To: Design office
Subject: Small folding camera drone for next season

We are a consumer brand selling low-cost flying toys for teenagers, and we want a foldable mini camera quadcopter that lives in a jacket pocket. You would design it, and our contract maker would build 200,000 a year.

Folded, with the propellers tucked along it, it must fit a 105 x 80 x 45 mm box insert. It should weigh under 70 g ready to fly, because it is flown indoors and in calm gardens near people. We need six minutes of hover. Our safety file covers a single 3.7 V lithium cell and 15 W in a hover, so please stay within that.

The user wants a 720p picture ahead on a phone, set before take-off anywhere from level to at least 40 degrees down, plus a simple second view straight down. It must fly from our existing 2.4 GHz handset.

Teenagers are rough. Someone will press 7 N down on the end of an arm, and a bad landing will put 7 N up through one foot. Neither may break it.

Batteries get swapped in the garden without tools, often loose in a pocket with coins. A battery must charge outside the craft in under two hours from the micro-USB leads we already pack.

The craft with one battery should cost us no more than 12 dollars at the factory gate. The handset is separate.

The maker is a toy moulder with its own assembly hall. Its presses run one material at a time, and nobody solders on the final line, so anything wired there has to arrive ready to connect.

Regards,
Product manager

The designer's answer:

## What the brief fixes

Mass and hover power drive everything. My mass budget is 54 g, but adding up the pieces gives about 61 g, so I size on 61 g.

- Hover thrust: 61 / 4 = 15 gf, or 0.15 N, per rotor.
- Energy: 15 W for 0.1 h is 1.5 Wh. A 450 mAh cell holds 3.7 x 0.45 = 1.67 Wh, so little is left over.
- Arm load: 7 N at the rotor axis, down on the pod or up through the foot.

## Getting four rotors into a pocket

| Choice | Taken | Rejected, and why |
|---|---|---|
| Frame | Front arms fold back, rear arms fold forward | Fixed arms: 157 x 151 mm over the propellers. All arms folding back: nose 49 + rear rotor 53 + blade 32 = 134 mm long |
| Propeller | Two blades, 64 mm | Three blades: even with one turned inward, 2 x (26 + 16) = 84 mm wide. 50 mm propellers: 64/50 = 1.28 times the ideal hover power |
| Drive | Brushed coreless motor, direct | Brushless: four three-phase controllers instead of four transistors, against a 12 dollar target |
| Camera tilt | By hand, held by friction | Servo: mass, cost and wiring for something set before take-off |
| Battery | Hard case with its own charger | Bare pouch on a lead: unprotected among coins. Charger in the craft: the battery could not charge outside it |

The pivots stand 61 mm apart lengthwise. With 24 mm arms the folded rotor axes of one side are 13 mm apart, and the 9.7 mm pods pass with about 3 mm between them. With 27 mm arms the axes would be only 7 mm apart and the pods would collide.

Open, neighbouring rotors are 87 to 93 mm apart, which clears 64 mm propellers. The front rotors sit 2.4 mm higher than the rear ones, so the parked blades can overlap when slightly fanned.

## Torque at each rotor

The blades need about 5.6 mm of torque per unit of thrust, so a hover takes 0.15 N x 5.6 mm = 0.84 mN m. The 7 x 20 mm motor is rated at 1.0 mN m. The centre of mass lies about 2.8 mm behind the rotors' middle, which adds 2.8 / 43 = 6.5 % at the rear: 0.89 mN m, still inside the rating.

At full throttle I estimate 29 gf at 22,000 rpm. That needs 1.6 mN m against a 1.8 mN m peak, and gives 116 / 61 = 1.9 times the weight. The motor's own two bushes carry the propeller, which is pressed on the 1 mm shaft. Neighbours turn opposite ways, so their torques cancel. Bare blades at this speed can cut skin or hurt an eye, so each pod needs a clip-on guard, open toward the canopy, that comes off for folding; its mass must be worked out against the 70 g, hover time, the 15 W and the motors' 1.0 mN m.

## Arms that click and stay open

Each hub turns on a post moulded with the lower body. The pivot screw closes the canopy onto the post, not onto the arm. That leaves the 4 mm hub 0.15 mm of end play however hard the screw is driven.

A tongue cut from the arm's floor carries a ridge that drops into notches in the lower ear. The open notch lies slightly past the stop, so the bent tongue keeps pressing the arm home. This needs no spring or extra piece. But the tongue is preset by only 0.3 mm, the hub's play takes part of that, and ABS kept bent relaxes. Whether the press lasts isn't shown: arms must be aged open and folded many times, and the preset raised if they go slack.

The weak section for the 7 N load is the root, where slots beside the tongue leave two side walls. The moment is 7 x 19 = 133 N mm on about 6 mm³, or 22 MPa, against roughly 40 MPa yield for ABS. A sideways push instead puts 7 x 24 / 5.35 = 31 N on the open stop.

## Camera under the nose

The box hangs on two 2.4 mm trunnions. An O-ring of 0.6 mm cord on each is squeezed into a 0.45 mm gap. The presses cannot mould rubber onto plastic, and bare plastic friction would fade as the cheeks relax. The axis sits high and forward, so the bezel clears the ground by more than 2 mm through the whole 45 degrees.

## A battery to swap in the garden

The case is 23 x 51 mm and 9.7 mm thick over the lid. It slides in from the tail, keyed to enter one way, and a latch tongue on the lid holds it. Tab and lip stand 3.5 mm clear of the tail to be pinched.

Open contact plates, even 1 mm deep, could be bridged by coins or keys on edge. So each pole is a sprung jaw, 1.1 mm down under a slot 0.9 mm wide, and two contact blades under the flight board slide into the jaws. The thinnest common coins are about 1.2 mm, house keys about 2 mm. A blade bends each arm of its jaw by 0.2 mm, which presses it on with about 1.6 N. A charger set to 0.3 A sits in the case's nose behind the micro-USB socket.

## Pieces and how they are made

At 200,000 a year, moulding and stamping tools pay for themselves. Mouldings have walls of about 1 mm with draft. Left and right share one arm cover at the front and one at the rear, which saves two tools.

| Piece | Per craft | Material | Process, and what it asks |
|---|---|---|---|
| Lower body | 1 | ABS | Moulded; one slide for the nose |
| Canopy, belly cover | 1 each | ABS | Moulded, straight pull; the power button is a tongue of the canopy |
| Arms | 4, each its own shape | ABS | Moulded |
| Arm covers | 2 front, 2 rear | ABS | Moulded, straight pull |
| Propellers | 2 of each hand | PP | Moulded |
| Camera housing, front, bezel | 1 each | ABS | Moulded; bezel separate so that it alone is sprayed silver |
| Battery tray, lid | 1 each | ABS | Moulded, then welded together |
| Contact jaws | 2 | Phosphor bronze | Stamped and bent, gold plated |
| Contact blades | 2 | Brass C260 | Stamped, gold plated |
| Flight and charge boards | 1 each | FR4 | Etched, placed, reflowed |
| Barometer foam | 1 | Open-cell foam | Die cut |

Bought in: motors of both hands, cell with protection board, 720p and VGA camera modules, a two-camera Wi-Fi module, lamps, switch, pressure sensor, connectors, O-rings and 14 tapping screws.

## Wires through a folding joint

Two 0.6 mm leads run from under each motor up a groove in the pod, along the arm, round a ring channel in the hub and up through the hollow ear, with a slack loop inside the body. They end in plugs rated 3 A, against 2.5 A in bursts. Motors, lamps and video module all plug in, so the final line needs no soldering iron.

The Wi-Fi module gives off about 1 W. It lies chips-down over a row of 14 belly slots that runs on behind it, and the battery tray above it has a solid floor.

## Building and mending it

1. Make up the arms, camera, belly, flight board and battery as sub-assemblies.
2. Glue the lamps into the lower body and screw on the belly.
3. Screw down the flight board, drop the arms on their posts and connect the plugs.
4. Fit the canopy with four pivot screws.
5. Slide in the battery and press on the propellers, rear pair first.

Propellers pull off by hand. With them off, four screws release the canopy, and an unplugged arm then lifts out with its motor.

## Check against the brief

| Target | Verdict |
|---|---|
| 105 x 80 x 45 mm folded | Met: 92 x 72 x 41 mm, blades slightly fanned and blade guards off |
| Under 70 g | To be tested: about 61 g estimated without blade guards, over my 54 g budget |
| Six minutes of hover | To be tested: 0.45 Ah / 4 A = 6.7 min to an empty cell; I expect 5 to 7, and less with blade guards. If it falls short of six, the craft needs a larger cell, whose own mass must be counted |
| One 3.7 V cell, 15 W | One cell: met. Power to be tested: 3.3 to 4 A, 12 to 15 W without blade guards, whose mass could take it past 15 W |
| 720p ahead, second view down | To be tested: 720p and VGA cameras are fitted, but nothing yet shows that the Wi-Fi module sends 720p to a phone. Its order must specify that |
| Tilt of at least 40 degrees | Met: 45, with a stop at each end |
| Existing 2.4 GHz handset | To be tested: a 2.4 GHz receiver is fitted; pairing must be proved |
| 7 N on arm end or foot | To be tested: 22 MPa at the arm's root; ears and post need a load test |
| Battery swap without tools, safe with coins | Swap: met. Coins: met, as slots of 0.9 mm keep out coins of 1.2 mm and keys of 2 mm. The protection board alone would not do: it must pass 4 x 2.5 = 10 A in flight, enough to heat a key. How warm the jaws run at 10 A is to be tested |
| Flown near people | Not met: the propellers are bare until the guards' shape, clip and mass are worked out |
| Charge in under two hours by micro-USB | To be tested: 450 / 300 = 1.5 h plus taper, about 100 min |
| One-material presses, no final soldering | Met: the cell is soldered to its charge board in the battery sub-assembly, off the final line |
| 12 dollars | Not costed: parts, moulding and assembly must be priced before release; brushed motors, hand tilt, shared covers and moulded detents serve it |

Trade-offs I accept:

- The open rear blades pass only about 1.3 mm over the canopy.
- The front arms must be opened before the rear ones.
- A 7 N sideways push may turn an open arm a degree or so past its stop.
- On a half-spent cell, thrust falls to about 1.5 times the weight.

One thing I don't accept is a blocked rotor that only firmware stops. The motor turns at 48,000 rpm unloaded, so stalled at full throttle it draws 2.5 / (1 - 22,000 / 48,000) = 4.6 A. That is only 1.8 times the 2.5 A of full throttle, too close for a plain fuse to tell apart quickly. So the flight board has a hardware cut-off: a comparator watches each motor's current, and 3 A held for half a second opens one switch in the feed of all four, which stays open until the craft is switched off. That does not yet cover a hover. There the rotor turns at 22,000 x √(15 / 29) = 15,800 rpm on 1.2 A, so stalled it draws 1.2 + 4.6 x 15,800 / 48,000 = 2.7 A, which never trips the cut-off and leaves the motor to firmware. The trip level must fall with the throttle, to 3 x 2.7 / 4.6 = 1.8 A in a hover. Stalls at part throttle must still be tested.

The guards and the falling trip level are not yet in the model that follows, and both hold up its release.

design.py (build123d, millimetres) builds the pieces and their assembly, and ends with product, the parts list, where each made piece names the folder of its shop programs. Its other words: bodies: what moves as one, the first standing still; joins: how the copies of a body hold; joints: a tree, each at 0 in the pose drawn; after: joints that move first; holds_by: the pair that keeps a setting, or hand, or load; stops: copies that meet at the end of a range; followers: pushed along until they touch; cables: drawn only; order: each copy with the way it comes from, and how far; show: about six seconds of the product at work; comes_out: pulls right out; limbs: a latch, tab or flap that bends as part of its piece; yearly: how many are made in a year; spec: the ratings, loads, sizes and flows of such a product; drives: what moves each axis; balances: it walks, flies, swims or balances. Part 1 of 2:

FILE: design.py
"""Foldable mini camera quadcopter, arms folded. The nose points to -y, the craft's left is +x."""

import math
from functools import cache

from build123d import *


# Mouldings
WALL = 1.0
DRAFT = 1
SLOPE = math.tan(math.radians(DRAFT))
PLAY = 0.1

# Screws for plastics, 1.4 mm
PILOT_D = 1.0
CLEAR_D = 1.6
HEAD_ROOM_D = 3.0
BOSS_D = 2.9
SCREW_L = 5
ARM_SCREW_L = 4
TIP_ROOM = 0.7

# Body levels
BELLY_Z = 5.3
CHIN_Z = 17.5
DECK_Z = 20
BAND_Z = 24.2
SEAM_Z = 26.2
RIM_Z = 30
STEP_Y = -36.3

# Canopy top: y, crease x, crease z, z at SHOULDER_X, z at EAVE_X
SHOULDER_X = 16.5
EAVE_X = 22.5
ROOF = [(-51, 12.3, 31.0, 30.4, 30.0), (-40, 12.4, 32.7, 31.7, 30.9), (-25, 12.5, 35.0, 33.3, 32.0), (-10, 12.3, 36.3, 34.1, 32.6),
        (5, 11.6, 37.0, 34.5, 32.9), (20, 10.6, 37.1, 34.1, 32.9), (32, 9.8, 36.5, 33.7, 32.9), (41, 9.3, 35.5, 33.4, 32.6)]

# Half outlines, from nose to tail; a point on x = 0 is the crown of an arc
NOSE_TOP = [(0, -49.1), (12.3, -47), (21.6, -39.4)]
NOSE_FOOT = [(0, -45.4), (11.9, -44.1), (21.2, -36.6)]
NOSE_BACK = [(21.3, -35.2), (19, -31)]
FLANK = [(21, -16.4), (16.5, -12.8), (16.5, 12.8), (19, 15.4)]
TAIL_TOP = [(19.3, 33.2), (12.4, 38.3), (0, 39.5)]
TAIL_FOOT = [(19.3, 32.4), (12.4, 36.2), (0, 36.7)]
TAIL_LAND = 1
BULKHEAD = [(21.4, -33)]
CHIN_TOP = [(9.6, -42.4), (18.5, -30.2)]
CHIN_FOOT = [(9.2, -40), (14.3, -30.3)]
NOSE_WALL = 1.4

# Nose details
DASH = (2.0, 0.7, 0.35)  # length, height, depth
DASH_PITCH = 3.3
DASH_COUNT = 6
DASH_ROWS = (28.7, 26.7)
EYE = [(12.9, 28.5), (12.8, 26.4), (14.8, 24.9), (19.1, 24.9), (20.5, 26.4), (20.5, 28.8), (19.7, 29.7), (15, 29.7)]
EYE_DEPTH = 0.45
CHIN_PANEL = (16, 22.5, 0.3)  # width, top, depth
LAMP_D = 4
LAMP_L = 6.2
LAMP_FLANGE = (4.5, 0.8)
LAMP_PITCH = 2.54
LAMP_LEG = 3
LAMP_AT = (17, -36.8, 27.5)  # front of the flange
SIDE_PANEL = (-11.5, -3, 23.2, 0.3)  # from y, to y, top, depth

# Power button
BUTTON_Y = 3.7
BUTTON_SLOT = 0.5
BUTTON_ROOT_Y = 13
BUTTON_LINE = [(2.6, BUTTON_ROOT_Y), (2.6, 9.4), (6.5, 3.6), (0, -4.6)]
BUTTON_NOSE_R = 2.4
SYMBOL_R = 2.1
SYMBOL_LINE = 0.45
SYMBOL_DEPTH = 0.2
BUTTON_PIN_D = 1.8
BUTTON_GAP = 0.15
BUTTON_TURN = 2.5

# Knuckles: pivot, height over the front pair, way to mid-length, folded angle from outboard, swing,
# arm's seam at the pod, top of its trough at hub and pod (all over the hub's underside), foot
FRONT = (26.5, -32, 0, 1, 91, 125, 5.3, (2.6, 4.2), True)
REAR = (24, 29, 1.8, -1, 89, 120, 1.1, (2.9, 0.05), False)
EAR_R = 5.9
EAR_TOP_R = 4.3
EAR_TOP_Z = 30.7
EAR_CHAMFER_Z = 29.1
EAR_ARC = (-115, 35)
EAR_EDGE = 143
EAR_REACH = 8
DISC_T = 1.3
HUB_Z = 22.1
HUB_H = 4
HUB_R = 4.75
HUB_FLOOR = 1.2
STOP_R = 5.8  # the hub's shoulder, which is the open stop
STOP_H = 3
STOP_ARC = (30, 53)  # its back and its face, from the arm's axis
POST_D = 3.3
RING_R = (2.7, 3.75)
POST_TOP_Z = 27
THRUST_R = 2.5
SOCKET_R = 2.7
TONGUE = (3.25, 12.9, 2.8, 3.6)  # tip, root, width at each
TONGUE_SLOT = 0.45
DETENT_R = (3.5, 4.7)
DETENT = 0.6  # how far the free ridge reaches under the ear's face
DETENT_CREST = 0.7
DETENT_FLANK = 40
DETENT_PRESET = 0.3  # what the tongue stays bent with the arm open, of which the hub's play takes 0.2
DETENT_TURN = 4.4
EAR_SLOT = (3.75, 4.35, 22)  # radii and angle of the slot between the notches, which the ridge bridges

# Arms
ARM_L = 24
BEAM_X = (3, 23)
BEAM_W = 7.8
BEAM_KEEL_W = 6
BEAM_LAND = 0.8
BEAM_DEPTH = 3.5
BEAM_LIFT = 0.15
LID_TOP_W = 6.9
LID_LAND = 0.7
LID_X = (3.9, 20.4)
PAD = (9.6, 14.8, 5.4, 0.8)  # from, to, width, height
ARM_SCREW_X = 15.2
ROOT_END = 13.1
POD_R = 4.85
POD_FOOT_R = 4.72
POD_DROP = 12.5
CONE_DROP = 22
NECK_R = 2
NECK_H = 2
FOOT_R = 3.2
FOOT_H = (3.4, 1.8)
STUB_R = 1.9
STUB_DROP = 21.4
CAP_H = 7
CAP_R = 4.8
CAP_TOP = 1.25  # from its top to the motor
CAP_HOLE_D = 4.6
VENT_W = 1.8
POD_VENT = (7.6, 12.6)
CAP_VENT_H = 4.2
LUG = (2.8, 5.5)  # width, reach from the motor's axis
SADDLE = [(14.4, 0.45), (16.6, 0.55), (18.2, 1), (19.6, 1.7), (21, 2)]  # blend from the lid into cap and lug: x, height over the lid
GROOVE = [(4.33, 1), (4.17, -14.3), (3.65, -15.55), (2.45, -16.2)]  # for the leads: radius, height over the seam
GROOVE_W = 1.8  # at its top
SWELL = (2.1, [(3.22, -3), (3.12, -14.2), (2.6, -15.7), (1.2, -18.1)])  # offset and profile of the wall over the groove

# Coreless motor 7 x 20
MOTOR_D = 7
MOTOR_L = 20
SHAFT_D = 1.0
SHAFT_L = 5
MOTOR_NOSE_D = 2.5
MOTOR_GRIP = 0.08
MOTOR_RIB = (0.6, 10, 45)  # width, length, angle

# Propeller: radius, leading edge, trailing edge, rise across the chord, height of the chord's middle
BLADE = [(0.9, 1.2, -1.2, 0.9, 0), (2.6, 2.4, -2.3, 1.7, 0.1), (5, 3.3, -3.3, 2.1, 0.2), (8.5, 3.8, -4.1, 2.2, 0.25), (13, 3.9, -4.5, 2.2, 0.25),
         (18, 3.9, -4.5, 2.0, 0.4), (23, 3.6, -4.0, 1.7, 0.55), (27.5, 3.1, -3.2, 1.3, 0.75), (30.5, 2.5, -2.5, 0.9, 0.9), (32, 1.7, -1.9, 0.6, 1.0)]
BLADE_T = 0.85
BLADE_EDGE = 0.55
BLADE_CAMBER = 0.025
PROP_HUB_D = 3.4
PROP_HUB_Z = (-2.6, 2.6)  # it ends short of the cap, so that the folded rear blade passes under it
PROP_BORE = 0.95
PROP_OVER_MOTOR = 5
PROP_ANGLES = {"Front left": 80, "Front right": 108, "Rear left": 75.5, "Rear right": 108}

# Camera, about a point on its optical axis
CAMERA_AT = (0, -24.4, 10.3)
CAMERA_W = 17.7
CAMERA_H = 11.8
CAMERA_R = 1.1
CAMERA_Y = (-9.5, 1.2)
CAMERA_CHAMFER = 0.7  # round its back
FACE_Y = -9.8
BEZEL_Y = -10.6
BEZEL_W = 15.8
BEZEL_H = 10.9
BEZEL_KEY = (2.4, 0.5)  # height, depth
CAMERA_ROOM = (CAMERA_W - 2 * WALL - 0.2, CAMERA_H - 2 * WALL - 0.2)
LENS_D = (7.6, 6.5)
TRUNNION_AT = (-5, 3.8)  # y, z: high and forward, so that the tilted bezel stays 2 over the ground
TILT_AT = (0, CAMERA_AT[1] + TRUNNION_AT[0], CAMERA_AT[2] + TRUNNION_AT[1])
TRUNNION_D = 2.4
TRUNNION_X = 10.7
FRICTION_RING = (0.6, 9.08)  # cord, x
TILT = 45
TILT_STOP = (5, 1.5, 4)  # width, thickness, reach ahead of the axis
MODULE = (8, 4.5)  # square, depth
RIBBON_SLOT = (7, 1.2)

# Belly
CHEEK_X = (9.2, 12)
CHEEK_Y = -27.3
POCKET_Y = -17.8
SADDLE_R = 2.2  # the cheek's lug round a trunnion
BELLY = [(CHEEK_X[0], POCKET_Y), (CHEEK_X[0], CHEEK_Y), (CHEEK_X[1], CHEEK_Y), (CHEEK_X[1], -22.9), (16.3, -22.6), (16.3, 29), (13.4, 36)]
BELLY_ROOM = [(10.2, -16.8), (10.2, -21.8), (15.3, -21.6), (15.3, 28.8), (12.7, 35)]
BELLY_CHAMFER = 0.5
COLUMN_X = 13.2
COLUMN_Y = (-7, 17)
COLUMN_Z = 8.2
COLUMNS = [(side * COLUMN_X, y) for y in COLUMN_Y for side in (1, -1)]
RAIL_X = 9.4
RAIL_Y = -9.5
GUIDE = (11.7, 34.4, 2.7)  # ribs beside the battery: x, rear end, drop
BAY_STOP = (8, 1.2, 2)  # width, thickness, drop
RIB_T = 1.0
BELLY_VENTS = (12, 1.2, 2.6, 14)  # length, width, pitch, count
BELLY_VENT_Y = 12.6
DOWN_CAMERA = (6, 3, 4.4, -13.4)  # square, height, barrel, y
VIDEO = (16, 25, 0.8, 6.5)  # width, length, thickness, y
VIDEO_Z = 9.1  # its bare back; the parts hang over the vents, away from the battery
VIDEO_SEAT = (6.6, 1.8)  # corner posts: inner x, length under the board
RIBBON_SOCKET = (10, 3, 1)
RIBBON_SOCKET_Y = (-10.5, -5.5)
DECK_WINDOW = (19, 19, 17)  # width, length, y
VIDEO_WAY = (12.7, -18.2, 5, 6.8)  # opening in the deck: x, y, width, length

# Battery, about the middle of its front lower edge
BATTERY_AT = (0, -13, 10.1)
CASE = (23, 51, 8.7)
CASE_CHAMFER = 1.5
CASE_VENTS = (3, 6.5, 24)  # side, pitch, y
KEY = (-11.3, -10.3, 1.2)  # rib under one side, so that it enters one way only: from x, to x, drop
CELL = (20, 33, 7)
CELL_BOARD = (18, 4, 3.6)
CELL_Y = 11.2
CONTACT_X = 6.8
CONTACT_SLOT = (0.9, 7, 1.7, 0.8)  # too narrow for coins and keys: width, end, width and depth of its mouth
JAW = [(0.55, 1.7), (0.2, 2.5), (0.2, 2.9), (0.6, 7.6), (0.6, 9)]  # half of its inner face in plan, from mouth to back
JAW_STRIP = (0.3, 1.4, 1.5)  # thickness, height, room under the lid
JAW_TAG = (0.8, 1.1, 1, 8.1)  # length, drop, hole, y
GRIP = (14, 1.2, 1)  # finger lip: width, thickness, drop of its ridge
LATCH = (13, 38, 56)  # width, root, tip
LATCH_BARB = (45.6, 48.2, 0.9, 5)  # from, to, height, width
LATCH_RIDGES = ((0.1, 0.8), (2.3, 0.4))  # on the thumb tab: from its tip, height
LATCH_NOTCH = 1.9
LATCH_PLAY = 0.3
LATCH_TURN = 5.9

# Charge board in the battery's nose, its parts downward
CHARGER = (20.6, 1.15, 10, 0.8)  # width, from y, to y, thickness
CHARGER_R = 1.5
CHARGER_Z = CASE[2] - JAW_STRIP[2]  # its upper face
CELL_LEAD_AT = (3.5, 8.4)
CELL_LEAD_HOLE_D = 1.0
CHARGE_LAMP = (6.4, 5.6, 1.6)  # x, y, hole in the tray
USB_Y = 3.9
USB = (7.5, 2.45, -3.45, 1.55)  # micro-USB B receptacle: width, height, mouth and back from USB_Y
USB_ROOM = (6.9, 1.85, 3.5)  # for a micro-USB B plug: width, height, depth
USB_LEGS = [(3.5, -1.3, 0.5, 1.15), (2.5, 1.4, 0.85, 0.55)]  # x, y and size of each pair of slots
USB_NOTCH = (8.2, 3.6)  # width, sill

# Flight board
BOARD_Z = 22.5
BOARD = (30.2, 47, 0.8)
BOARD_Y = 4
BOARD_R = 2
BOARD_HOLE_D = 1.7
SWITCH = (6, 3.5, 5, 3.5, 0.25)  # square, body height, height, button, travel
SOCKET = (3.2, 4.2, 1.25)  # 1.25 mm wire-to-board header: depth, height, pitch
SOCKET_PIN = (0.3, 2.0, 0.5)  # square, length, hole
PLUG_PROUD = 1.2
PLUG_GRIP = 0.02
MOTOR_SOCKET = (4.2, 4.5, 1.4, 1.2)  # Pico-EZmate 1.2 mm header: width, length, height, pitch
MOTOR_PLUG = (3.2, 3.3, 1.55, 0.9)  # width, length, top and height of the leads over the board
MOTOR_SOCKETS = {"Front left": (11.5, -16.7), "Front right": (-11.5, -16.7), "Rear left": (11.5, 24.7), "Rear right": (-11.5, 24.7)}
LAMP_SOCKETS = [(6, -15.2), (-6, -15.2)]
VIDEO_SOCKET = (0, 23.2)
BAROMETER = (10.6, 13.4)
AERIAL_AT = (1.2, -14.9)
AERIAL_HOLE_D = 0.6
BAROMETER_SIZE = (2.5, 2, 0.95)
FOAM = (9, 4, 3)  # length, height, thickness
FOAM_ARCH = (3, 0.7)  # span, height
FOAM_R = 0.3
PRONG = (0.4, 4.4, -8.9, 0.3)  # contact blade: thickness, length, y, gap over the charge board
PRONG_TAG = (1, 1.3, 1.3, 2.6)  # length, height, hole, pitch
PRONG_WAY = (2.4, 6)  # opening in the deck: width, length

# Wiring
LEAD_D = 0.5
MOTOR_LEAD_D = 0.6  # AWG 28 in thin FEP: the motors are ordered with these leads, 80 long, and their plugs
CELL_LEAD_D = 1.5  # AWG 22 in silicone
RIBBON_T = 0.15
BEND_R = 1.8
LOOM_Z = 31.6


def polar(r, angle):
    return r * math.cos(math.radians(angle)), r * math.sin(math.radians(angle))


def inset(points, by):
    """An anticlockwise polygon with every side moved inward."""
    moved = []
    for a, b, c in zip(points[-1:] + points[:-1], points, points[1:] + points[:1]):
        n, m = (Vector(p[1] - q[1], q[0] - p[0]).normalized() for p, q in ((a, b), (b, c)))
        shift = (n + m) * (by / (1 + n.dot(m)))
        moved.append((b[0] + shift.X, b[1] + shift.Y))
    return moved


def outline(half, z, by=0):
    """The closed outline at height z from its left half, moved inward."""
    whole = half + [(-x, y) for x, y in reversed(half) if x]
    corners = [Vector(x, y, z) for x, y in inset(whole, by)]
    edges = []
    for k, point in enumerate(corners):
        after = (k + 1) % len(corners)
        if not whole[k][0]:
            edges.append(Edge.make_three_point_arc(corners[k - 1], point, corners[after]))
        elif whole[after][0]:
            edges.append(Edge.make_line(point, corners[after]))
    return Wire(edges)


def tiers(*wires):
    return Solid.make_loft(list(wires), ruled=True)


def box(x0, x1, y0, y1, z0, z1):
    return Solid.make_box(abs(x1 - x0), abs(y1 - y0), abs(z1 - z0), Plane((min(x0, x1), min(y0, y1), min(z0, z1))))


def rib(x0, x1, y0, y1, root, tip, slope=0.6 * SLOPE):
    """A block that narrows from its root to its tip."""
    corners = [(min(x0, x1), min(y0, y1)), (max(x0, x1), min(y0, y1)), (max(x0, x1), max(y0, y1)), (min(x0, x1), max(y0, y1))]
    return tiers(*(Wire.make_polygon([(x, y, z) for x, y in inset(corners, abs(z - root) * slope)]) for z in (root, tip)))


def pin(x, y, d, root, tip, slope=0.6 * SLOPE):
    """A round boss or hole of diameter d at its tip, wider at its root."""
    plane = Plane((x, y, root), z_dir=(0, 0, tip - root))
    if not slope:
        return Solid.make_cylinder(d / 2, abs(tip - root), plane)
    return Solid.make_cone(d / 2 + abs(tip - root) * slope, d / 2, abs(tip - root), plane)


def both_sides(*solids):
    return [s for solid in solids for s in (solid, solid.mirror(Plane.YZ))]


def sector(r0, r1, a0, a1):
    arcs = [Edge.make_three_point_arc(*(polar(r, a) for a in (a0, (a0 + a1) / 2, a1))) for r in (r0, r1)]
    return Face(Wire([*arcs, *(Edge.make_line(polar(r0, a), polar(r1, a)) for a in (a0, a1))]))


def at_knuckle(corner, solid):
    """Takes a solid drawn about the front left pivot's axis to this corner, on the left side."""
    x, y, lift, way = corner[:4]
    return (solid if way > 0 else solid.mirror(Plane.XZ)).moved(Location((x, y, lift)))


def ear(z, r):
    """An ear's outline about its pivot: an arc, and two edges that run into the body."""
    start, end = (Vector(*polar(r, a), z) for a in EAR_ARC)
    inner = [p + Vector(*polar((p.X + EAR_REACH) / -math.cos(math.radians(a)), a)) for p, a in ((end, EAR_EDGE), (start, EAR_ARC[0] - 90))]
    return Wire([Edge.make_three_point_arc(start, (*polar(r, -40), z), end), *(Edge.make_line(a, b) for a, b in zip([end, *inner], [*inner, start]))])


def swing_room(corner, z0, z1, grow=0):
    """What hub and arm sweep about the pivot. Folded, the arm's flank meets one end; open, the hub's shoulder butts on the other, square to the skirt."""
    folded, swing = corner[4:6]

    def level(z):
        more = grow + (z - HUB_Z - 2) * SLOPE
        r, side = HUB_R + PLAY + 0.05 + more, BEAM_W / 2 + 0.02 + more
        turn, stop = math.degrees(math.asin(side / r)), folded - swing - STOP_ARC[1]
        a, b = Vector(*polar(r, folded + turn), z), Vector(*polar(r, stop - math.degrees((0.05 + more) / r)), z)
        clear = b + Vector(*polar(2 * WALL, stop))
        far = [clear, clear + Vector(*polar(10, folded - swing)), Vector(16, 13, z), a + Vector(*polar(10, folded))]
        return Wire([Edge.make_three_point_arc(a, (-r, 0, z), b), *(Edge.make_line(p, q) for p, q in zip([b, *far], [*far, a]))])

    return tiers(level(z0), level(z1))


@cache
def roof(drop=0):
    """All that lies under the canopy's faceted top, lowered by drop."""
    sections = []
    for y, x, crease, shoulder, eave in ROOF:
        left = [Vector(x, y, crease - drop), Vector(SHOULDER_X, y, shoulder - drop), Vector(EAVE_X, y, eave - drop), Vector(EAVE_X, y, 20)]
        right = [Vector(-p.X, y, p.Z) for p in left]
        sections.append(Wire([Edge.make_line(right[0], left[0]), Edge.make_three_point_arc(*left[:3]), Edge.make_line(*left[2:]), Edge.make_line(left[3], right[3]),
                              Edge.make_line(right[3], right[2]), Edge.make_three_point_arc(*right[2::-1])]))
    return Solid.make_loft(sections)


def crown_z(y):
    return min(p.Z for p, _ in roof().find_intersection_points(Axis((0, y, 0), (0, 0, 1))) if p.Z > SEAM_Z)


@cache
def canopy_body(wall=0):
    """The canopy's skin, or the room inside a wall of this thickness."""
    half, lean = NOSE_TOP + FLANK + TAIL_TOP, 14 * SLOPE
    sides = tiers(outline(half, SEAM_Z - bool(wall), wall), outline(half, SEAM_Z + 14, wall + (-lean if wall < 0 else lean)))
    return (sides & roof(wall * 1.05)).solid()


def upper_ear(wall=0):
    slack = (EAR_CHAMFER_Z - SEAM_Z) * SLOPE
    return tiers(ear(SEAM_Z - 2 - bool(wall), EAR_R - wall + 2 * SLOPE), ear(EAR_CHAMFER_Z - 0.4 * wall, EAR_R - wall - slack), ear(EAR_TOP_Z - wall, EAR_TOP_R - 0.4 * wall))


def button_slot():
    with BuildSketch() as slot:
        for by, mode in ((-BUTTON_SLOT / 2, Mode.ADD), (BUTTON_SLOT / 2, Mode.SUBTRACT)):
            half = [(x, y + 2 * (k == 0)) for k, (x, y) in enumerate(BUTTON_LINE)][::-1]
            with BuildSketch(mode=mode) as line:
                Polygon(*inset(half + [(-x, y) for x, y in half[:0:-1]], by), align=None)
                fillet(line.vertices().sort_by(Axis.Y)[0], BUTTON_NOSE_R - by)
                fillet([line.vertices().sort_by(Axis.X)[k] for k in (0, -1)], 0.6 - by)
        with Locations((0, BUTTON_ROOT_Y)):
            Rectangle(20, 10, align=(Align.CENTER, Align.MIN), mode=Mode.SUBTRACT)
    return slot.sketch


def rear_swing_relief():
    return both_sides(at_knuckle(REAR, swing_room(REAR, SEAM_Z - 4, SEAM_Z, 0.02)))


def make_canopy():
    top = crown_z(BUTTON_Y)
    with BuildPart() as canopy:
        add(canopy_body())
        for corner in (FRONT, REAR):
            add(both_sides(at_knuckle(corner, upper_ear())))
        add(canopy_body(WALL), mode=Mode.SUBTRACT)
        for corner in (FRONT, REAR):
            # hollow ear: the motor's leads pass through it
            add(both_sides(at_knuckle(corner, upper_ear(WALL))), mode=Mode.SUBTRACT)
            add(both_sides(at_knuckle(corner, pin(0, 0, 2 * SOCKET_R, EAR_TOP_Z - WALL / 2, SEAM_Z))))
            holes = [pin(0, 0, HEAD_ROOM_D, EAR_TOP_Z + 1, POST_TOP_Z + WALL), pin(0, 0, CLEAR_D, EAR_TOP_Z, SEAM_Z, 0), pin(0, 0, POST_D + PLAY, SEAM_Z - 1, POST_TOP_Z, 0),
                     pin(0, 0, POST_D + PLAY, SEAM_Z - 0.1, SEAM_Z + 0.3, 1)]
            add(both_sides(*(at_knuckle(corner, hole) for hole in holes)), mode=Mode.SUBTRACT)
        add(rear_swing_relief(), mode=Mode.SUBTRACT)
        add([box(-40, 40, -60, 60, 20, SEAM_Z), box(-22.5, 22.5, -60, STEP_Y, 20, RIM_Z)], mode=Mode.SUBTRACT)
        # ribs that reach into the lower body and locate the waist
        inside = FLANK[1][0] - WALL
        for y in (-3, 10):
            locator = rib(inside - 1.2, inside + 0.3, y - WALL / 2, y + WALL / 2, 37, SEAM_Z - 1.2) & canopy_body(WALL / 2)
            add(both_sides(locator.solid().cut(box(inside - PLAY, 20, -20, 20, 20, SEAM_Z))))
        # button: a tongue of the canopy with a pin over the switch
        add(pin(0, BUTTON_Y, BUTTON_PIN_D, top - WALL / 2, BOARD_Z + BOARD[2] + SWITCH[2] + BUTTON_GAP))
        with BuildSketch(Plane.XY.offset(top - 3)):
            add(button_slot())
        extrude(amount=5, mode=Mode.SUBTRACT)
        with BuildSketch(Plane((0, BUTTON_Y, top - SYMBOL_DEPTH))):
            add(sector(SYMBOL_R - SYMBOL_LINE / 2, SYMBOL_R + SYMBOL_LINE / 2, -55, 235))
            with Locations((0, -0.85 * SYMBOL_R)):
                Rectangle(SYMBOL_LINE, 1.1 * SYMBOL_R)
        extrude(amount=1, mode=Mode.SUBTRACT)
    return canopy.part


def tub(wall=0):
    """The lower body between deck and seam, or the room inside a wall."""
    share = wall / (SEAM_Z - TAIL_LAND - DECK_Z)
    foot = [(a[0] + share * (b[0] - a[0]), a[1] + share * (b[1] - a[1])) for a, b in zip(TAIL_FOOT, TAIL_TOP)]
    levels = ((foot, DECK_Z + wall), (TAIL_TOP, SEAM_Z - TAIL_LAND + 0.3 * wall), (TAIL_TOP, SEAM_Z + bool(wall)))
    return tiers(*(outline(BULKHEAD + FLANK + tail, z, wall + (SEAM_Z - z) * SLOPE) for tail, z in levels))


def nose_band(wall=0, floor=0, over=0):
    """The band under the canopy's rim, or the room inside a wall."""
    levels = []
    for z in (BAND_Z + floor, RIM_Z + over):
        f = (z - BAND_Z) / (RIM_Z - BAND_Z)
        front = [(a[0] + f * (b[0] - a[0]), a[1] + f * (b[1] - a[1])) for a, b in zip(NOSE_FOOT, NOSE_TOP)]
        back = [(x + (f - 1) * 0.2, y) for x, y in NOSE_BACK]
        levels.append(outline(front + back[:1] + [(back[1][0], back[1][1] + 2 * wall + 0.2 * f * bool(wall))], z, wall))
    return tiers(*levels)


def chin(wall=0):
    return tiers(outline(CHIN_FOOT, CHIN_Z + wall, wall), outline(CHIN_TOP, BAND_Z + 0.2 + 1.5 * wall, wall))


def lamp_bore():
    return Solid.make_cylinder((LAMP_D + PLAY) / 2, 14, Plane(LAMP_AT, z_dir=(0, -1, 0)))


def nose_recesses():
    """Two rows of dashes and the two eyes round the lamps."""
    length, height, depth = DASH
    with BuildPart() as dashes:
        with BuildSketch(Plane.XZ.offset(40)):
            for z in DASH_ROWS:
                with Locations((0, z)), GridLocations(DASH_PITCH, 0, DASH_COUNT, 1):
                    SlotOverall(length, height)
        extrude(amount=15)
        add(nose_band(depth), mode=Mode.SUBTRACT)
    with BuildPart() as eyes:
        with BuildSketch(Plane.XZ.offset(35.5)):
            Polygon(*EYE, align=None)
            mirror(about=Plane.YZ)
        extrude(amount=15)
        add(nose_band(EYE_DEPTH), mode=Mode.SUBTRACT)
    return [*dashes.solids(), *eyes.solids()]


def detent_ridge(r0, r1, top, crest=DETENT_CREST, depth=DETENT):
    """The detent's ridge along +x, reaching so deep below z = 0."""
    face = DETENT_CREST / 2 + DETENT / math.tan(math.radians(DETENT_FLANK))
    half = [(crest / 2, -depth), (face, 0), (face + 0.02, top)]
    return Solid.extrude(Face(Wire.make_polygon([(r0, y, z) for y, z in half + [(-y, z) for y, z in half[::-1]]])), (r1 - r0, 0, 0))


def detent_notches(corner):
    """The slots in a lower ear. Folded, the tongue rests; the other notch lies a little past the open stop, so that the ridge stays on its flank and presses the arm home."""
    folded, swing = corner[4:6]
    r0, r1, slope = DETENT_R[0] - 0.2, DETENT_R[1] + 0.15, math.tan(math.radians(DETENT_FLANK))
    notch = detent_ridge(r0, r1, 0.3, WALL, DETENT - (WALL - DETENT_CREST) / 2 * slope).fuse(box(r0, r1, -WALL / 2, WALL / 2, -DISC_T - 0.5, 0)).solid()
    slots = [notch.rotate(Axis.Z, folded), notch.moved(Location((0, -DETENT_PRESET / slope, 0))).rotate(Axis.Z, folded - swing)]
    with BuildPart() as between:
        with BuildSketch(Plane.XY.offset(0.3)):
            add(sector(*EAR_SLOT[:2], *(folded - swing / 2 + way * EAR_SLOT[2] / 2 for way in (-1, 1))))
        extrude(amount=-DISC_T - 0.8)
    return [slot.moved(Location((0, 0, DECK_Z + DISC_T))) for slot in (*slots, between.solid())]


def tilt_stops():
    """A rib under the chin meets the level camera's top; a pad under the deck meets the chamfer of its back, tilted fully down."""
    width, thick, reach = TILT_STOP
    _, y, z = TILT_AT
    top, behind = CAMERA_H / 2 - TRUNNION_AT[1], CAMERA_Y[1] - CAMERA_CHAMFER - TRUNNION_AT[0]
    edge = Vector(behind, top - behind * 0.6 * SLOPE).rotate(Axis.Z, TILT)
    return [box(-width / 2, width / 2, y - reach, y - reach + thick, z + top - 0.02, CHIN_Z + 0.2), box(-width / 2, width / 2, y + edge.X, y + edge.X + thick, z + edge.Y, DECK_Z + 0.2)]


def trunnion_seat():
    return Solid.make_cylinder((TRUNNION_D + PLAY) / 2, 2 * (TRUNNION_X + PLAY), Plane((-TRUNNION_X - PLAY, *TILT_AT[1:]), z_dir=(1, 0, 0)))


def make_lower_body():
    floor = DECK_Z + WALL
    with BuildPart() as body:
        add([tub(), nose_band(), chin()])
        for corner in (FRONT, REAR):
            top = SEAM_Z - corner[2]
            add(both_sides(at_knuckle(corner, tiers(ear(DECK_Z, EAR_R - (top - DECK_Z) * SLOPE), ear(top, EAR_R)))))
        add([tub(WALL), nose_band(NOSE_WALL, WALL, 1), chin(WALL)], mode=Mode.SUBTRACT)
        # lamp holders
        x, y, z = LAMP_AT
        add(both_sides((rib(x - LAMP_D / 2 - WALL - 0.1, 23, -46, y, BAND_Z + WALL / 2, RIM_Z + 1) & nose_band(NOSE_WALL - 0.3)).solid()))
        add(box(-25, 25, STEP_Y, 0, SEAM_Z, 40), mode=Mode.SUBTRACT)
        add(nose_recesses() + both_sides(lamp_bore()), mode=Mode.SUBTRACT)
        width, top, depth = CHIN_PANEL
        add(box(-width / 2, width / 2, -50, -38, CHIN_Z - 1, top).cut(chin().moved(Location((0, depth, -0.01)))), mode=Mode.SUBTRACT)
        y0, y1, top, depth = SIDE_PANEL
        add(both_sides(rib(FLANK[1][0] - depth - 0.1, 19, y0, y1, DECK_Z - 0.5, top, SLOPE)), mode=Mode.SUBTRACT)
        # knuckles: window with its two stops, detent slots, pivot post
        for corner in (FRONT, REAR):
            add(both_sides(at_knuckle(corner, swing_room(corner, DECK_Z + DISC_T, SEAM_Z + 1))), mode=Mode.SUBTRACT)
            add(both_sides(*(at_knuckle(corner, notch) for notch in detent_notches(corner))), mode=Mode.SUBTRACT)
            with BuildPart(mode=Mode.PRIVATE) as post:
                add(pin(0, 0, POST_D - 0.1, HUB_Z - 0.5, POST_TOP_Z))
                chamfer(post.edges().sort_by(Axis.Z)[-1], 0.2)
                add(pin(0, 0, 2 * THRUST_R, DECK_Z + DISC_T / 2, HUB_Z - 0.05))
                add(pin(0, 0, PILOT_D, POST_TOP_Z + 1, POST_TOP_Z + WALL - SCREW_L - TIP_ROOM), mode=Mode.SUBTRACT)
            add(both_sides(at_knuckle(corner, post.solid())))
        # columns: the flight board above, the belly below
        for x, y in COLUMNS:
            add([pin(x, y, BOSS_D, floor - 0.2, COLUMN_Z), pin(x, y, BOSS_D + 0.3, floor - 0.2, BOARD_Z)])
            add(pin(x, y, PILOT_D, COLUMN_Z - 1, COLUMN_Z - WALL + SCREW_L + TIP_ROOM), mode=Mode.SUBTRACT)
        for x, y in (COLUMNS[0], COLUMNS[3]):
            add(pin(x, y, PILOT_D, BOARD_Z + 1, BOARD_Z + BOARD[2] - SCREW_L - TIP_ROOM), mode=Mode.SUBTRACT)
        add([pin(x, y, BOARD_HOLE_D - 0.25, BOARD_Z - 0.2, BOARD_Z + BOARD[2] + 0.4, 0.05) for x, y in COLUMNS[1:3]])
        add(pin(0, BUTTON_Y, 2, floor - 0.2, BOARD_Z))
        # fingers that hold the camera's trunnions, and the stops for both ends of its tilt
        _, y, z = TILT_AT
        add(both_sides(rib(CHEEK_X[0] + 0.05, TRUNNION_X + 0.1, y - 1.85, y + 1.85, DECK_Z + 0.2, z + 0.1).cut(trunnion_seat())))
        add(tilt_stops())
        # the battery's side guides and its end stop
        x, end, drop = GUIDE
        add(both_sides(rib(x, x + RIB_T, BATTERY_AT[1], end, DECK_Z + 0.2, DECK_Z - drop)))
        width, thick, drop = BAY_STOP
        add(box(-width / 2, width / 2, BATTERY_AT[1] - thick, BATTERY_AT[1], DECK_Z - drop, DECK_Z + 0.2))
        # openings in the deck: battery contacts, latch, video cable, cooling
        with BuildSketch(Plane.XY.offset(DECK_Z - 0.2)):
            with Locations((CONTACT_X, PRONG[2]), (-CONTACT_X, PRONG[2])):
                RectangleRounded(*PRONG_WAY, 0.5)
            with Locations((0, BATTERY_AT[1] + (LATCH_BARB[0] + LATCH_BARB[1]) / 2)):
                Rectangle(LATCH_BARB[3] + 1, LATCH_BARB[1] - LATCH_BARB[0] + 2 * LATCH_PLAY)
            with Locations(VIDEO_WAY[:2]):
                RectangleRounded(*VIDEO_WAY[2:], 1)
            with Locations((0, DECK_WINDOW[2])):
                RectangleRounded(*DECK_WINDOW[:2], 2)
        extrude(amount=WALL + 0.4, mode=Mode.SUBTRACT)
    return body.part


def belly_shell(half, low, high, chamfer_by, by=0):
    lean = lambda z: by + (DECK_Z - z) * 0.6 * SLOPE
    return tiers(outline(half, low, lean(low) + chamfer_by), outline(half, low + chamfer_by, lean(low + chamfer_by)), outline(half, high, lean(high)))


def belly_notches():
    """Open at the top: the cheeks' hollows, the room over their lugs, the trunnions' seats, the ribbon's way, and the battery's mouth with its keyway"""
    inner, outer = CHEEK_X
    return [*both_sides(rib(inner - 1, outer - WALL, CHEEK_Y + WALL + 0.2, -21, DECK_Z + 1, CAMERA_AT[2]), rib(inner - 1, outer + 1, TILT_AT[1] - SADDLE_R - 1, CHEEK_Y + 0.2, DECK_Z + 1, TILT_AT[2])),
            trunnion_seat(), rib(-RIBBON_SLOT[0] / 2, RIBBON_SLOT[0] / 2, POCKET_Y - 1, POCKET_Y + 1.3, DECK_Z + 1, CAMERA_AT[2] - 0.3),
            rib(-CASE[0] / 2 - 0.3, CASE[0] / 2 + 0.3, 33, 40, DECK_Z + 1, BATTERY_AT[2] - PLAY),
            box(KEY[0] - 0.3, KEY[1] + 0.3, 33, 40, BATTERY_AT[2] - KEY[2] - 0.3, BATTERY_AT[2])]


def video_seats():
    """Four corner posts that carry the video module clear of the floor, and locate it."""
    _, length, thick, y = VIDEO
    (x, under), floor = VIDEO_SEAT, BELLY_Z + WALL
    posts = [box(x, RAIL_X, y + way * (length / 2 - under), y + way * (length / 2 + RIB_T + PLAY), floor - 0.2, VIDEO_Z - 0.2) for way in (1, -1)]
    room = box(0, VIDEO[0] / 2 + PLAY, y - length / 2 - PLAY, y + length / 2 + PLAY, VIDEO_Z - thick, DECK_Z)
    return both_sides(*(post.cut(room) for post in posts))


def make_belly_cover():
    floor, bay = BELLY_Z + WALL, BATTERY_AT[2] - PLAY
    square, height, barrel, eye_y = DOWN_CAMERA
    with BuildPart() as belly:
        add(belly_shell(BELLY, BELLY_Z, DECK_Z, BELLY_CHAMFER))
        # lugs under the camera's trunnions
        with BuildPart(mode=Mode.PRIVATE) as lug:
            with BuildSketch(Plane.YZ.offset(CHEEK_X[0] + 0.1)):
                with Locations((CHEEK_Y, TILT_AT[2])):
                    SlotCenterToCenter(2 * (CHEEK_Y - TILT_AT[1]), 2 * SADDLE_R)
                with Locations((CHEEK_Y + WALL / 2, TILT_AT[2])):
                    Rectangle(10, 2 * SADDLE_R, align=(Align.MAX, Align.MAX), mode=Mode.INTERSECT)
            extrude(amount=CHEEK_X[1] - CHEEK_X[0] - 0.25)
        add(both_sides(lug.solid()))
        add(belly_shell(BELLY_ROOM, floor, DECK_Z + 1, 0.2), mode=Mode.SUBTRACT)
        add(belly_notches(), mode=Mode.SUBTRACT)
        # rails of the battery bay
        add(both_sides(rib(RAIL_X - RIB_T / 2, RAIL_X + RIB_T / 2, RAIL_Y, BELLY_ROOM[-1][1] + 0.3, floor - 0.2, bay)))
        # screw wells
        for x, y in COLUMNS:
            add(pin(x, y, HEAD_ROOM_D + 2 * WALL, floor - 0.2, COLUMN_Z, 0))
            add([pin(x, y, HEAD_ROOM_D, BELLY_Z - 1, COLUMN_Z - WALL), pin(x, y, CLEAR_D, BELLY_Z, COLUMN_Z + 1, 0)], mode=Mode.SUBTRACT)
        # pocket of the downward camera, posts of the video module, vents
        add(both_sides(rib(square / 2 + PLAY, square / 2 + PLAY + RIB_T, eye_y - 2, eye_y + 2, floor - 0.2, floor + 1.5, 0)))
        add(video_seats())
        length, width, pitch, count = BELLY_VENTS
        with BuildSketch(Plane.XY.offset(BELLY_Z)):
            with Locations((0, eye_y)):
                Circle(barrel / 2 + PLAY)
            with Locations((0, BELLY_VENT_Y)), GridLocations(0, pitch, 1, count):
                SlotOverall(length, width)
        extrude(amount=WALL, mode=Mode.SUBTRACT)
    return belly.part


def beam_top(corner, x):
    root, end = corner[7]
    return root + (end - root) * (x - BEAM_X[0]) / (BEAM_X[1] - BEAM_X[0])


def beam_keel(corner, x):
    return BEAM_LIFT + (corner[7][1] - BEAM_DEPTH) * (x - HUB_R) / (BEAM_X[1] - HUB_R)


def beam(corner, wall=0):
    """An arm's trough between hub and pod, or the room inside a wall."""
    sections = []
    for x in (BEAM_X[0] - 0.4, BEAM_X[1]):
        top = beam_top(corner, x)
        half = [(BEAM_KEEL_W / 2 - 0.4 * wall, beam_keel(corner, x) + wall), (BEAM_W / 2 - wall, top - BEAM_LAND + 0.4 * wall), (BEAM_W / 2 - wall, top + wall)]
        sections.append(Wire.make_polygon([(x, y, z) for y, z in half + [(-y, z) for y, z in half[::-1]]]))
    return tiers(*sections)


def arm_screw_z(corner):
    """The seat of the head under an arm, and the face on which the cover's boss stands."""
    keel = beam_keel(corner, ARM_SCREW_X)
    return keel - 0.9, keel + 0.1


def tongue_edge(x):
    """Half the width of the detent's tongue, which widens toward its root."""
    tip, root, narrow, wide = TONGUE
    return (narrow + (wide - narrow) * (x - tip) / (root - tip)) / 2


def tongue_outline(x0, x1, by):
    """Corners round the tongue from x0 to x1, so much wider on each side."""
    return [(x, side * (tongue_edge(x) + by)) for x, side in ((x0, -1), (x1, -1), (x1, 1), (x0, 1))]


def pod_vent(corner, side):
    return box(ARM_L - VENT_W / 2, ARM_L + VENT_W / 2, side * 2.6, side * 6, corner[6] - POD_VENT[1], corner[6] - POD_VENT[0])


def turned(profile, x=0, z=0):
    """A solid of revolution about an upright axis, from (radius, height) points."""
    return Solid.revolve(Face(Wire.make_polygon([(r, 0, h) for r, h in profile])), 360, Axis.Z).moved(Location((x, 0, z)))


def along_rim(corner, xs, half):
    """A section that follows the trough's sloping rim, from its half as (y, height over the rim)."""
    return tiers(*(Wire.make_polygon([(x, y, beam_top(corner, x) + z) for y, z in half + [(-y, z) for y, z in half[::-1]]]) for x in xs))


def lid(corner, xs):
    return along_rim(corner, xs, [(BEAM_W / 2, 0), (BEAM_W / 2 - 0.02, LID_LAND), (LID_TOP_W / 2, WALL)])


def lead_groove(corner, grow=0):
    edge = [(r + grow, z - grow) for r, z in GROOVE]
    with BuildPart() as groove:
        with BuildSketch(Plane.XZ):
            Polygon(*((ARM_L - r, corner[6] + z) for r, z in [*edge, (1.5, edge[-1][1]), (1.5, edge[0][1])]), align=None)
        extrude(amount=GROOVE_W, both=True)
        add(rib(0, 2 * ARM_L, -GROOVE_W / 2 - grow, GROOVE_W / 2 + grow, corner[6] + edge[0][1], corner[6] - CONE_DROP), mode=Mode.INTERSECT)
    return groove.solid()


def arm(corner, outboard):
    """Hub, trough and lower pod, along +x from the pivot; outboard is the sign of y that faces out when it is folded."""
    seam, _, footed = corner[6:]
    sole = -CONE_DROP - NECK_H - FOOT_H[0]
    leg = [(NECK_R, -CONE_DROP), (NECK_R, -CONE_DROP - NECK_H), (FOOT_R, sole + FOOT_H[1]), (FOOT_R - 0.03, sole + 0.3), (FOOT_R - 0.3, sole), (FOOT_R - 1.4, sole), (0.9, sole + FOOT_H[0] - 0.8),
           (0, sole + FOOT_H[0] - 0.8)] if footed else [(STUB_R + 0.1, -STUB_DROP + 0.3), (STUB_R - 0.2, -STUB_DROP), (0, -STUB_DROP)]
    bore, seat = (MOTOR_D + PLAY) / 2, CAP_H - CAP_TOP - MOTOR_L
    tip, root = TONGUE[:2]
    with BuildPart() as part:
        add([beam(corner), turned([(0, SWELL[1][0][1]), *SWELL[1], (0, SWELL[1][-1][1])], ARM_L - SWELL[0], seam)])
        add(beam(corner, WALL) & box(ROOT_END, ARM_L, -5, 5, -10, 10), mode=Mode.SUBTRACT)
        # the root keeps its full height on both sides of a narrow channel
        add(lid(corner, (BEAM_X[0] - 0.4, ROOT_END)))
        with BuildSketch(Plane.XZ, mode=Mode.PRIVATE) as channel:
            Polygon(*((x, beam_keel(corner, x) + z) for x, z in ((2, WALL), (ROOT_END + 0.2, WALL), (ROOT_END + 0.2, 7), (2, 7))), align=None)
        with BuildSketch(Plane.XY.offset(-2), mode=Mode.PRIVATE) as plan:
            Polygon(*tongue_outline(tip - TONGUE_SLOT, ROOT_END + 0.2, TONGUE_SLOT), align=None)
        way = extrude(plan.sketch, amount=10, taper=-0.6 * DRAFT, mode=Mode.PRIVATE)
        add(way & extrude(channel.sketch, amount=BEAM_W, both=True, mode=Mode.PRIVATE), mode=Mode.SUBTRACT)
        add(turned([(0, 0), (HUB_R - 0.03, 0), (HUB_R, beam_top(corner, 0) - BEAM_LAND / 2), (HUB_R - 0.03, HUB_H), (0, HUB_H)]))
        # shoulder of the open stop
        with BuildSketch():
            add(sector(HUB_R - WALL / 2, STOP_R, *sorted(outboard * angle for angle in STOP_ARC)))
        extrude(amount=STOP_H)
        add(turned([(0, 0), (POD_R - 0.02, 0), (POD_R, beam_top(corner, BEAM_X[1]) - BEAM_LAND / 2 - seam), (POD_FOOT_R, -POD_DROP), *leg], ARM_L, seam))
        # hollow hub: bush for the post, ring channel for the leads
        add(turned([(RING_R[0] + 0.03, HUB_FLOOR), (RING_R[1] - 0.03, HUB_FLOOR), (RING_R[1], HUB_H), (RING_R[0], HUB_H)]), mode=Mode.SUBTRACT)
        add(turned([(0, -1), (POST_D / 2 + 0.35, -1), (POST_D / 2 + 0.35, 0), (POST_D / 2 + 0.06, 0.3), (POST_D / 2 + PLAY + 0.01, HUB_H + 1), (0, HUB_H + 1)]), mode=Mode.SUBTRACT)
        # detent: a tongue of the floor with a ridge under its tip; about 1 N and 1 % of strain over the ear's face, 9 mN m to fold
        add(way & box(0, HUB_R + 0.5, -5, 5, HUB_FLOOR - 0.1, HUB_H + 1), mode=Mode.SUBTRACT)
        with BuildSketch(Plane.XY.offset(-2)) as slot:
            Polygon(*tongue_outline(tip - TONGUE_SLOT, root, TONGUE_SLOT), align=None)
            Polygon(*tongue_outline(tip, root + 1, 0), align=None, mode=Mode.SUBTRACT)
            fillet(slot.vertices().group_by(Axis.X)[-1], 0.2)
        extrude(amount=4, mode=Mode.SUBTRACT)
        gap = HUB_Z - 0.05 - DECK_Z - DISC_T
        add(detent_ridge(*DETENT_R, gap + 0.3).moved(Location((0, 0, -gap - 0.05))))
        # seat of the 7 mm motor can: lead-in, shoulder, and two ribs that grip it lightly; the cap steadies and traps its top
        add(turned([(0, 1), (bore + 0.3, 1), (bore + 0.33, 0), (bore + 0.14, -0.4), (bore, seat), (bore - 0.4, seat), (1.4, -CONE_DROP + 2.2), (0, -CONE_DROP + 2.2)], ARM_L, seam), mode=Mode.SUBTRACT)
        crest, top = (MOTOR_D - MOTOR_GRIP) / 2, seat + MOTOR_RIB[1]
        with BuildPart(mode=Mode.PRIVATE) as grip:
            with BuildSketch(Plane.XZ):
                Polygon((crest, seat - 0.1), (bore + 0.25, seat - 0.1), (bore + 0.25, top + 1.5), (crest, top), align=None)
            extrude(amount=MOTOR_RIB[0] / 2, both=True)
        with Locations((ARM_L, 0, seam)), PolarLocations(0, 2, -outboard * MOTOR_RIB[2]):
            add(grip.part)
        # way for the leads, from under the motor up into the trough
        add([lead_groove(corner), box(ARM_L - POD_R - 0.5, ARM_L - 3, -GROOVE_W / 2, GROOVE_W / 2, beam_keel(corner, ARM_L - POD_R) + WALL + 0.05, seam + 1)], mode=Mode.SUBTRACT)
        # air passes the can from side to side
        add([pod_vent(corner, side) for side in (1, -1)], mode=Mode.SUBTRACT)
        if not footed:
            with Locations(Location((ARM_L, 0, 0), (0, 0, outboard * 28))):
                add(tiers(*(Wire.make_polygon([(x, y, z) for x, y in ((4, -w), (r, -w), (r, w), (4, w))]) for r, w, z in ((POD_FOOT_R - 0.1, 0.4, seam - POD_DROP), (POD_R + 0.4, 0.55, seam - 0.5)))))
        # boss of the cover's screw
        low, high = arm_screw_z(corner)
        add(pin(ARM_SCREW_X, 0, BOSS_D + 1.5, low, high + 0.5, 0))
        add([pin(ARM_SCREW_X, 0, CLEAR_D, low - 1, high + 1, 0), pin(ARM_SCREW_X, 0, BOSS_D + PLAY, high, high + 2, 0)], mode=Mode.SUBTRACT)
    return part.part


def make_front_left_arm():
    return arm(FRONT, -1)


def make_front_right_arm():
    with BuildPart() as part:
        add(mirror(make_front_left_arm(), Plane.XZ, mode=Mode.PRIVATE))
    return part.part


def make_rear_left_arm():
    return arm(REAR, 1)


def make_rear_right_arm():
    with BuildPart() as part:
        add(mirror(make_rear_left_arm(), Plane.XZ, mode=Mode.PRIVATE))
    return part.part


def cap_vents(corner):
    top = corner[6] + CAP_H
    return [rib(ARM_L - VENT_W / 2 + 0.2, ARM_L + VENT_W / 2 - 0.2, s * (MOTOR_D / 2 - 0.25), s * 6, top + 0.2, top - CAP_VENT_H) for s in (1, -1)]


def root_room(corner):
    """What the lid leaves free for the two sides of the arm's root; the strip between them locates it."""
    strip = Solid.extrude(Face(Wire.make_polygon([(x, y, -10) for x, y in tongue_outline(-1, ARM_L, TONGUE_SLOT - PLAY / 2)])), (0, 0, 20))
    return along_rim(corner, (0, ROOT_END + PLAY), [(5, -1), (5, WALL + 0.05)]).cut(strip).solids()


def saddle(corner):
    """The lid's rounded back, which sweeps up into the cap."""
    sections = []
    for x, rise in SADDLE:
        foot = beam_top(corner, x) + WALL - 0.1
        left, right = (Vector(x, side * (LID_TOP_W / 2 - 0.1), foot) for side in (1, -1))
        sections.append(Wire([Edge.make_three_point_arc(left, (x, 0, foot + rise + 0.1), right), Edge.make_line(right, left)]))
    return Solid.make_loft(sections)


def arm_cover(corner):
    """The motor's cap and the lid of the trough, in the arm's coordinates."""
    seam = corner[6]
    top = seam + CAP_H
    low, high = arm_screw_z(corner)
    width, reach = LUG
    with BuildPart() as cover:
        add([lid(corner, LID_X), along_rim(corner, PAD[:2], [(PAD[2] / 2, WALL - 0.2), (PAD[2] / 2 - 0.5, WALL + PAD[3])])])
        add(root_room(corner), mode=Mode.SUBTRACT)
        add(saddle(corner))
        foot = beam_top(corner, ARM_L - reach) + WALL
        add(tiers(*(Wire.make_polygon([(ARM_L - x, s * (width / 2 + flare), z) for x, s in ((reach + 1.5 * flare, -1), (3, -1), (3, 1), (reach + 1.5 * flare, 1))])
                    for flare, z in ((1.1, foot - 0.3), (0.4, foot + 1.2), (0.08, foot + 2.6), (0, top - 0.4)))))
        add([pin(0, 0, 2 * (HUB_R + PLAY), -2, 8, 0), pin(ARM_L, 0, 2 * POD_R + PLAY, -8, seam, 0)], mode=Mode.SUBTRACT)
        add(turned([(0, 0), (CAP_R, 0), (CAP_R - 0.08, CAP_H - 0.4), (CAP_R - 0.5, CAP_H), (0, CAP_H)], ARM_L, seam))
        # socket for the top of the 7 mm motor can
        bore, roof_z = (MOTOR_D + PLAY) / 2, CAP_H - CAP_TOP + PLAY
        add(turned([(0, -1), (bore + 0.3, -1), (bore + 0.3, 0), (bore + 0.06, 0.4), (bore, roof_z), (CAP_HOLE_D / 2, roof_z), (CAP_HOLE_D / 2, CAP_H + 1), (0, CAP_H + 1)], ARM_L, seam), mode=Mode.SUBTRACT)
        add(cap_vents(corner), mode=Mode.SUBTRACT)
        # screw boss
        add(pin(ARM_SCREW_X, 0, BOSS_D, beam_top(corner, ARM_SCREW_X) + 0.5, high, 0))
        add(pin(ARM_SCREW_X, 0, PILOT_D, high - 1, low + ARM_SCREW_L + TIP_ROOM - 0.1), mode=Mode.SUBTRACT)
    return cover.part


def make_front_arm_cover():
    return arm_cover(FRONT)


def make_rear_arm_cover():
    return arm_cover(REAR)


def camber_line(row):
    """Trailing edge, middle and leading edge of a blade's section, as (y, z)."""
    r, lead, trail, rise, z = row
    bow = BLADE_CAMBER * (lead - trail)
    return (trail, z - rise / 2 - bow / 2), ((lead + trail) / 2, z + bow / 2), (lead, z + rise / 2 - bow / 2)


def blade():
    sections = []
    for row in BLADE:
        upper, lower = ([Vector(row[0], y, z + way * t / 2) for (y, z), t in zip(camber_line(row), (BLADE_EDGE, BLADE_T, BLADE_EDGE))] for way in (1, -1))
        sections.append(Wire([Edge.make_spline(upper, parameters=[0, 1, 2]), Edge.make_line(upper[2], lower[2]), Edge.make_spline(lower[::-1], parameters=[0, 1, 2]), Edge.make_line(lower[0], upper[0])]))
    return Solid.make_loft(sections)

def make_propeller_a():
    """Turns anticlockwise, seen from above."""
    low, high = PROP_HUB_Z
    with BuildPart() as propeller:
        add(turned([(0, low), (PROP_HUB_D / 2 + low * SLOPE, low), (PROP_HUB_D / 2, 0), (PROP_HUB_D / 2 - high * SLOPE, high), (0, high)]).rotate(Axis.Z, 90))
        fillet(propeller.faces().sort_by(Axis.Z)[-1].edges(), 0.6)
        with PolarLocations(0, 2):
            add(blade())
        # press fit on the 1 mm motor shaft, which stops on the bore's floor
        add(turned([(0, low), (PROP_BORE / 2 + 0.2, low), (PROP_BORE / 2, low + 0.3), (PROP_BORE / 2, SHAFT_L - PROP_OVER_MOTOR), (0, SHAFT_L - PROP_OVER_MOTOR)]), mode=Mode.SUBTRACT)
    return propeller.part


def make_propeller_b():
    """Turns clockwise: neighbours have opposite hands, so that their torques cancel."""
    with BuildPart() as propeller:
        add(mirror(make_propeller_a(), Plane.XZ, mode=Mode.PRIVATE))
    return propeller.part


def frame_at(y, width, height, r):
    """A rounded rectangle across the camera's axis."""
    with BuildSketch(Plane.XZ.offset(-y)) as section:
        RectangleRounded(width, height, r)
    return section.sketch.face().outer_wire()


def camera_shell(y, wall):
    lean = abs(y - TRUNNION_AT[0]) * 0.6 * SLOPE
    return frame_at(y, CAMERA_W - 2 * (wall + lean), CAMERA_H - 2 * (wall + lean), max(CAMERA_R - wall - lean, 0.3))


def make_camera_housing():
    front, back = CAMERA_Y
    with BuildPart() as housing:
        add(tiers(camera_shell(front, 0), camera_shell(TRUNNION_AT[0], 0), camera_shell(back - CAMERA_CHAMFER, 0), camera_shell(back, CAMERA_CHAMFER)))
        add(tiers(frame_at(front - 0.1, *CAMERA_ROOM, 0.4), frame_at(back - WALL - 0.2, CAMERA_ROOM[0] - 0.25, CAMERA_ROOM[1] - 0.25, 0.4)), mode=Mode.SUBTRACT)
        # trunnions and the ribbon's slot
        with BuildPart(mode=Mode.PRIVATE) as trunnion:
            with BuildSketch(Plane.YZ.offset(CAMERA_W / 2 - 0.5)):
                with Locations(TRUNNION_AT):
                    Circle(TRUNNION_D / 2)
            extrude(amount=TRUNNION_X - CAMERA_W / 2 + 0.5)
            chamfer(trunnion.faces().sort_by(Axis.X)[-1].edges(), 0.2)
        add(both_sides(trunnion.solid()))
        with BuildSketch(Plane.XZ.offset(-back)):
            SlotOverall(*RIBBON_SLOT)
        extrude(amount=2, mode=Mode.SUBTRACT)
    return housing.part


def bezel_keys(play=0):
    height, depth = BEZEL_KEY
    return both_sides(box(BEZEL_W / 2 - WALL - play, BEZEL_W / 2 + play, BEZEL_Y - 0.2, BEZEL_Y + depth + play, -height / 2 - play, height / 2 + play))


def make_camera_front():
    front = CAMERA_Y[0]
    with BuildPart() as cover:
        add(tiers(camera_shell(front, 0), frame_at(BEZEL_Y, BEZEL_W + 0.2, BEZEL_H, CAMERA_R)))
        add(tiers(frame_at(front - 0.1, CAMERA_ROOM[0] - PLAY, CAMERA_ROOM[1] - PLAY, 0.4), frame_at(FACE_Y + WALL + 0.6, CAMERA_ROOM[0] - 2 * PLAY, CAMERA_ROOM[1] - 2 * PLAY, 0.4)))
        with BuildSketch(Plane.XZ.offset(-FACE_Y)):
            RectangleRounded(BEZEL_W - 2 * WALL, BEZEL_H - 2 * WALL, 0.3)
        extrude(amount=2, mode=Mode.SUBTRACT)
        # pocket that keys the camera module
        add(box(-MODULE[0] / 2 - PLAY, MODULE[0] / 2 + PLAY, FACE_Y + WALL, 0, -6, 6), mode=Mode.SUBTRACT)
        with BuildSketch(Plane.XZ):
            Circle(LENS_D[0] / 2 + PLAY)
        extrude(amount=12, mode=Mode.SUBTRACT)
        add(bezel_keys(PLAY / 2), mode=Mode.SUBTRACT)
    return cover.part


def make_bezel():
    # the rim is one wall wide
    with BuildPart() as bezel:
        with BuildSketch(Plane.XZ.offset(-BEZEL_Y)):
            RectangleRounded(BEZEL_W, BEZEL_H, CAMERA_R)
            RectangleRounded(BEZEL_W - 2 * WALL, BEZEL_H - 2 * WALL, 0.3, mode=Mode.SUBTRACT)
        extrude(amount=WALL)
        chamfer(bezel.faces().sort_by(Axis.Y)[0].outer_wire().edges(), 0.15)
        add(bezel_keys())
    return bezel.part


def make_friction_ring():
    """O-ring 2.4 x 0.6 on a trunnion: squeezed between housing and cheek, it holds the tilt."""
    with BuildPart() as ring:
        Torus((TRUNNION_D + FRICTION_RING[0]) / 2, FRICTION_RING[0] / 2)
    return ring.part


def make_camera_module():
    with BuildPart() as module:
        with BuildSketch(Plane.XZ.offset(-FACE_Y - WALL)):
            Rectangle(MODULE[0], MODULE[0])
        extrude(amount=-MODULE[1])
    return module.part


def make_lens_barrel():
    with BuildPart() as barrel:
        with BuildSketch(Plane.XZ.offset(-FACE_Y - WALL)):
            Circle(LENS_D[0] / 2)
            Circle(LENS_D[1] / 2, mode=Mode.SUBTRACT)
        extrude(amount=WALL + 0.7)
        chamfer(barrel.faces().sort_by(Axis.Y)[0].outer_wire().edges(), 0.15)
    return barrel.part


def make_lens():
    r, back = LENS_D[1] / 2, FACE_Y + WALL
    with BuildPart() as lens:
        with BuildSketch():
            with BuildLine():
                Polyline((0, FACE_Y - 0.55), (0, back), (r, back), (r, FACE_Y - 0.55), (r - 0.7, FACE_Y - 0.55), (1.5, FACE_Y - 0.1))
                RadiusArc((1.5, FACE_Y - 0.1), (0, FACE_Y - 0.55), 2.7)
            make_face()
        revolve(axis=Axis.Y)
    return lens.part


def make_lamp():
    """4 mm round LED, its dome toward -y and the front of its flange at the origin."""
    with BuildPart() as lamp:
        with BuildSketch(Plane.XZ):
            Circle(LAMP_D / 2)
        extrude(amount=LAMP_L - LAMP_D / 2)
        with Locations((0, LAMP_D / 2 - LAMP_L, 0)):
            Sphere(LAMP_D / 2, rotation=(90, 0, 0))
        with BuildSketch(Plane.XZ):
            Circle(LAMP_FLANGE[0] / 2)
        extrude(amount=-LAMP_FLANGE[1])
        add(both_sides(box(LAMP_PITCH / 2 - 0.25, LAMP_PITCH / 2 + 0.25, 0.5, LAMP_LEG, -0.25, 0.25)))
    return lamp.part


def make_down_camera():
    square, height, barrel, _ = DOWN_CAMERA
    with BuildPart() as module:
        Box(square, square, height, align=(Align.CENTER, Align.CENTER, Align.MIN))
        with BuildSketch():
            Circle(barrel / 2)
        extrude(amount=-WALL)
        with Locations((0, 0, -WALL)):
            Cone(1.5, 0.6, 0.5, align=(Align.CENTER, Align.CENTER, Align.MIN), mode=Mode.SUBTRACT)
    return module.part


def make_video_module():
    width, length, thick, _ = VIDEO
    with BuildPart() as module:
        with BuildSketch():
            RectangleRounded(width, length, 1)
        extrude(amount=thick)
        # two ribbon sockets, the Wi-Fi and image chip, flash memory, crystal
        for x, y, size in (*((0, y, RIBBON_SOCKET) for y in RIBBON_SOCKET_Y), (-2, 2, (7, 7, 0.9)), (-2, 9, (5, 4, 1.5)), (3.8, 3, (2.5, 3.2, 0.8))):
            with Locations((x, y, thick)):
                Box(*size, align=(Align.CENTER, Align.CENTER, Align.MIN))
    return module.part


def case_vents(z):
    """Diamond holes in the lid, which let the cell cool; the tray is closed toward the warm video module."""
    side, pitch, middle = CASE_VENTS
    with BuildSketch(Plane((0, middle, z))) as vents:
        with GridLocations(pitch, pitch, 3, 3):
            Rectangle(side, side, rotation=45)
    return vents.sketch


def latch_notch():
    return box(-LATCH[0] / 2 - 0.4, LATCH[0] / 2 + 0.4, CASE[1] - 2, CASE[1] + 1, CASE[2] - LATCH_NOTCH, CASE[2] + 1)
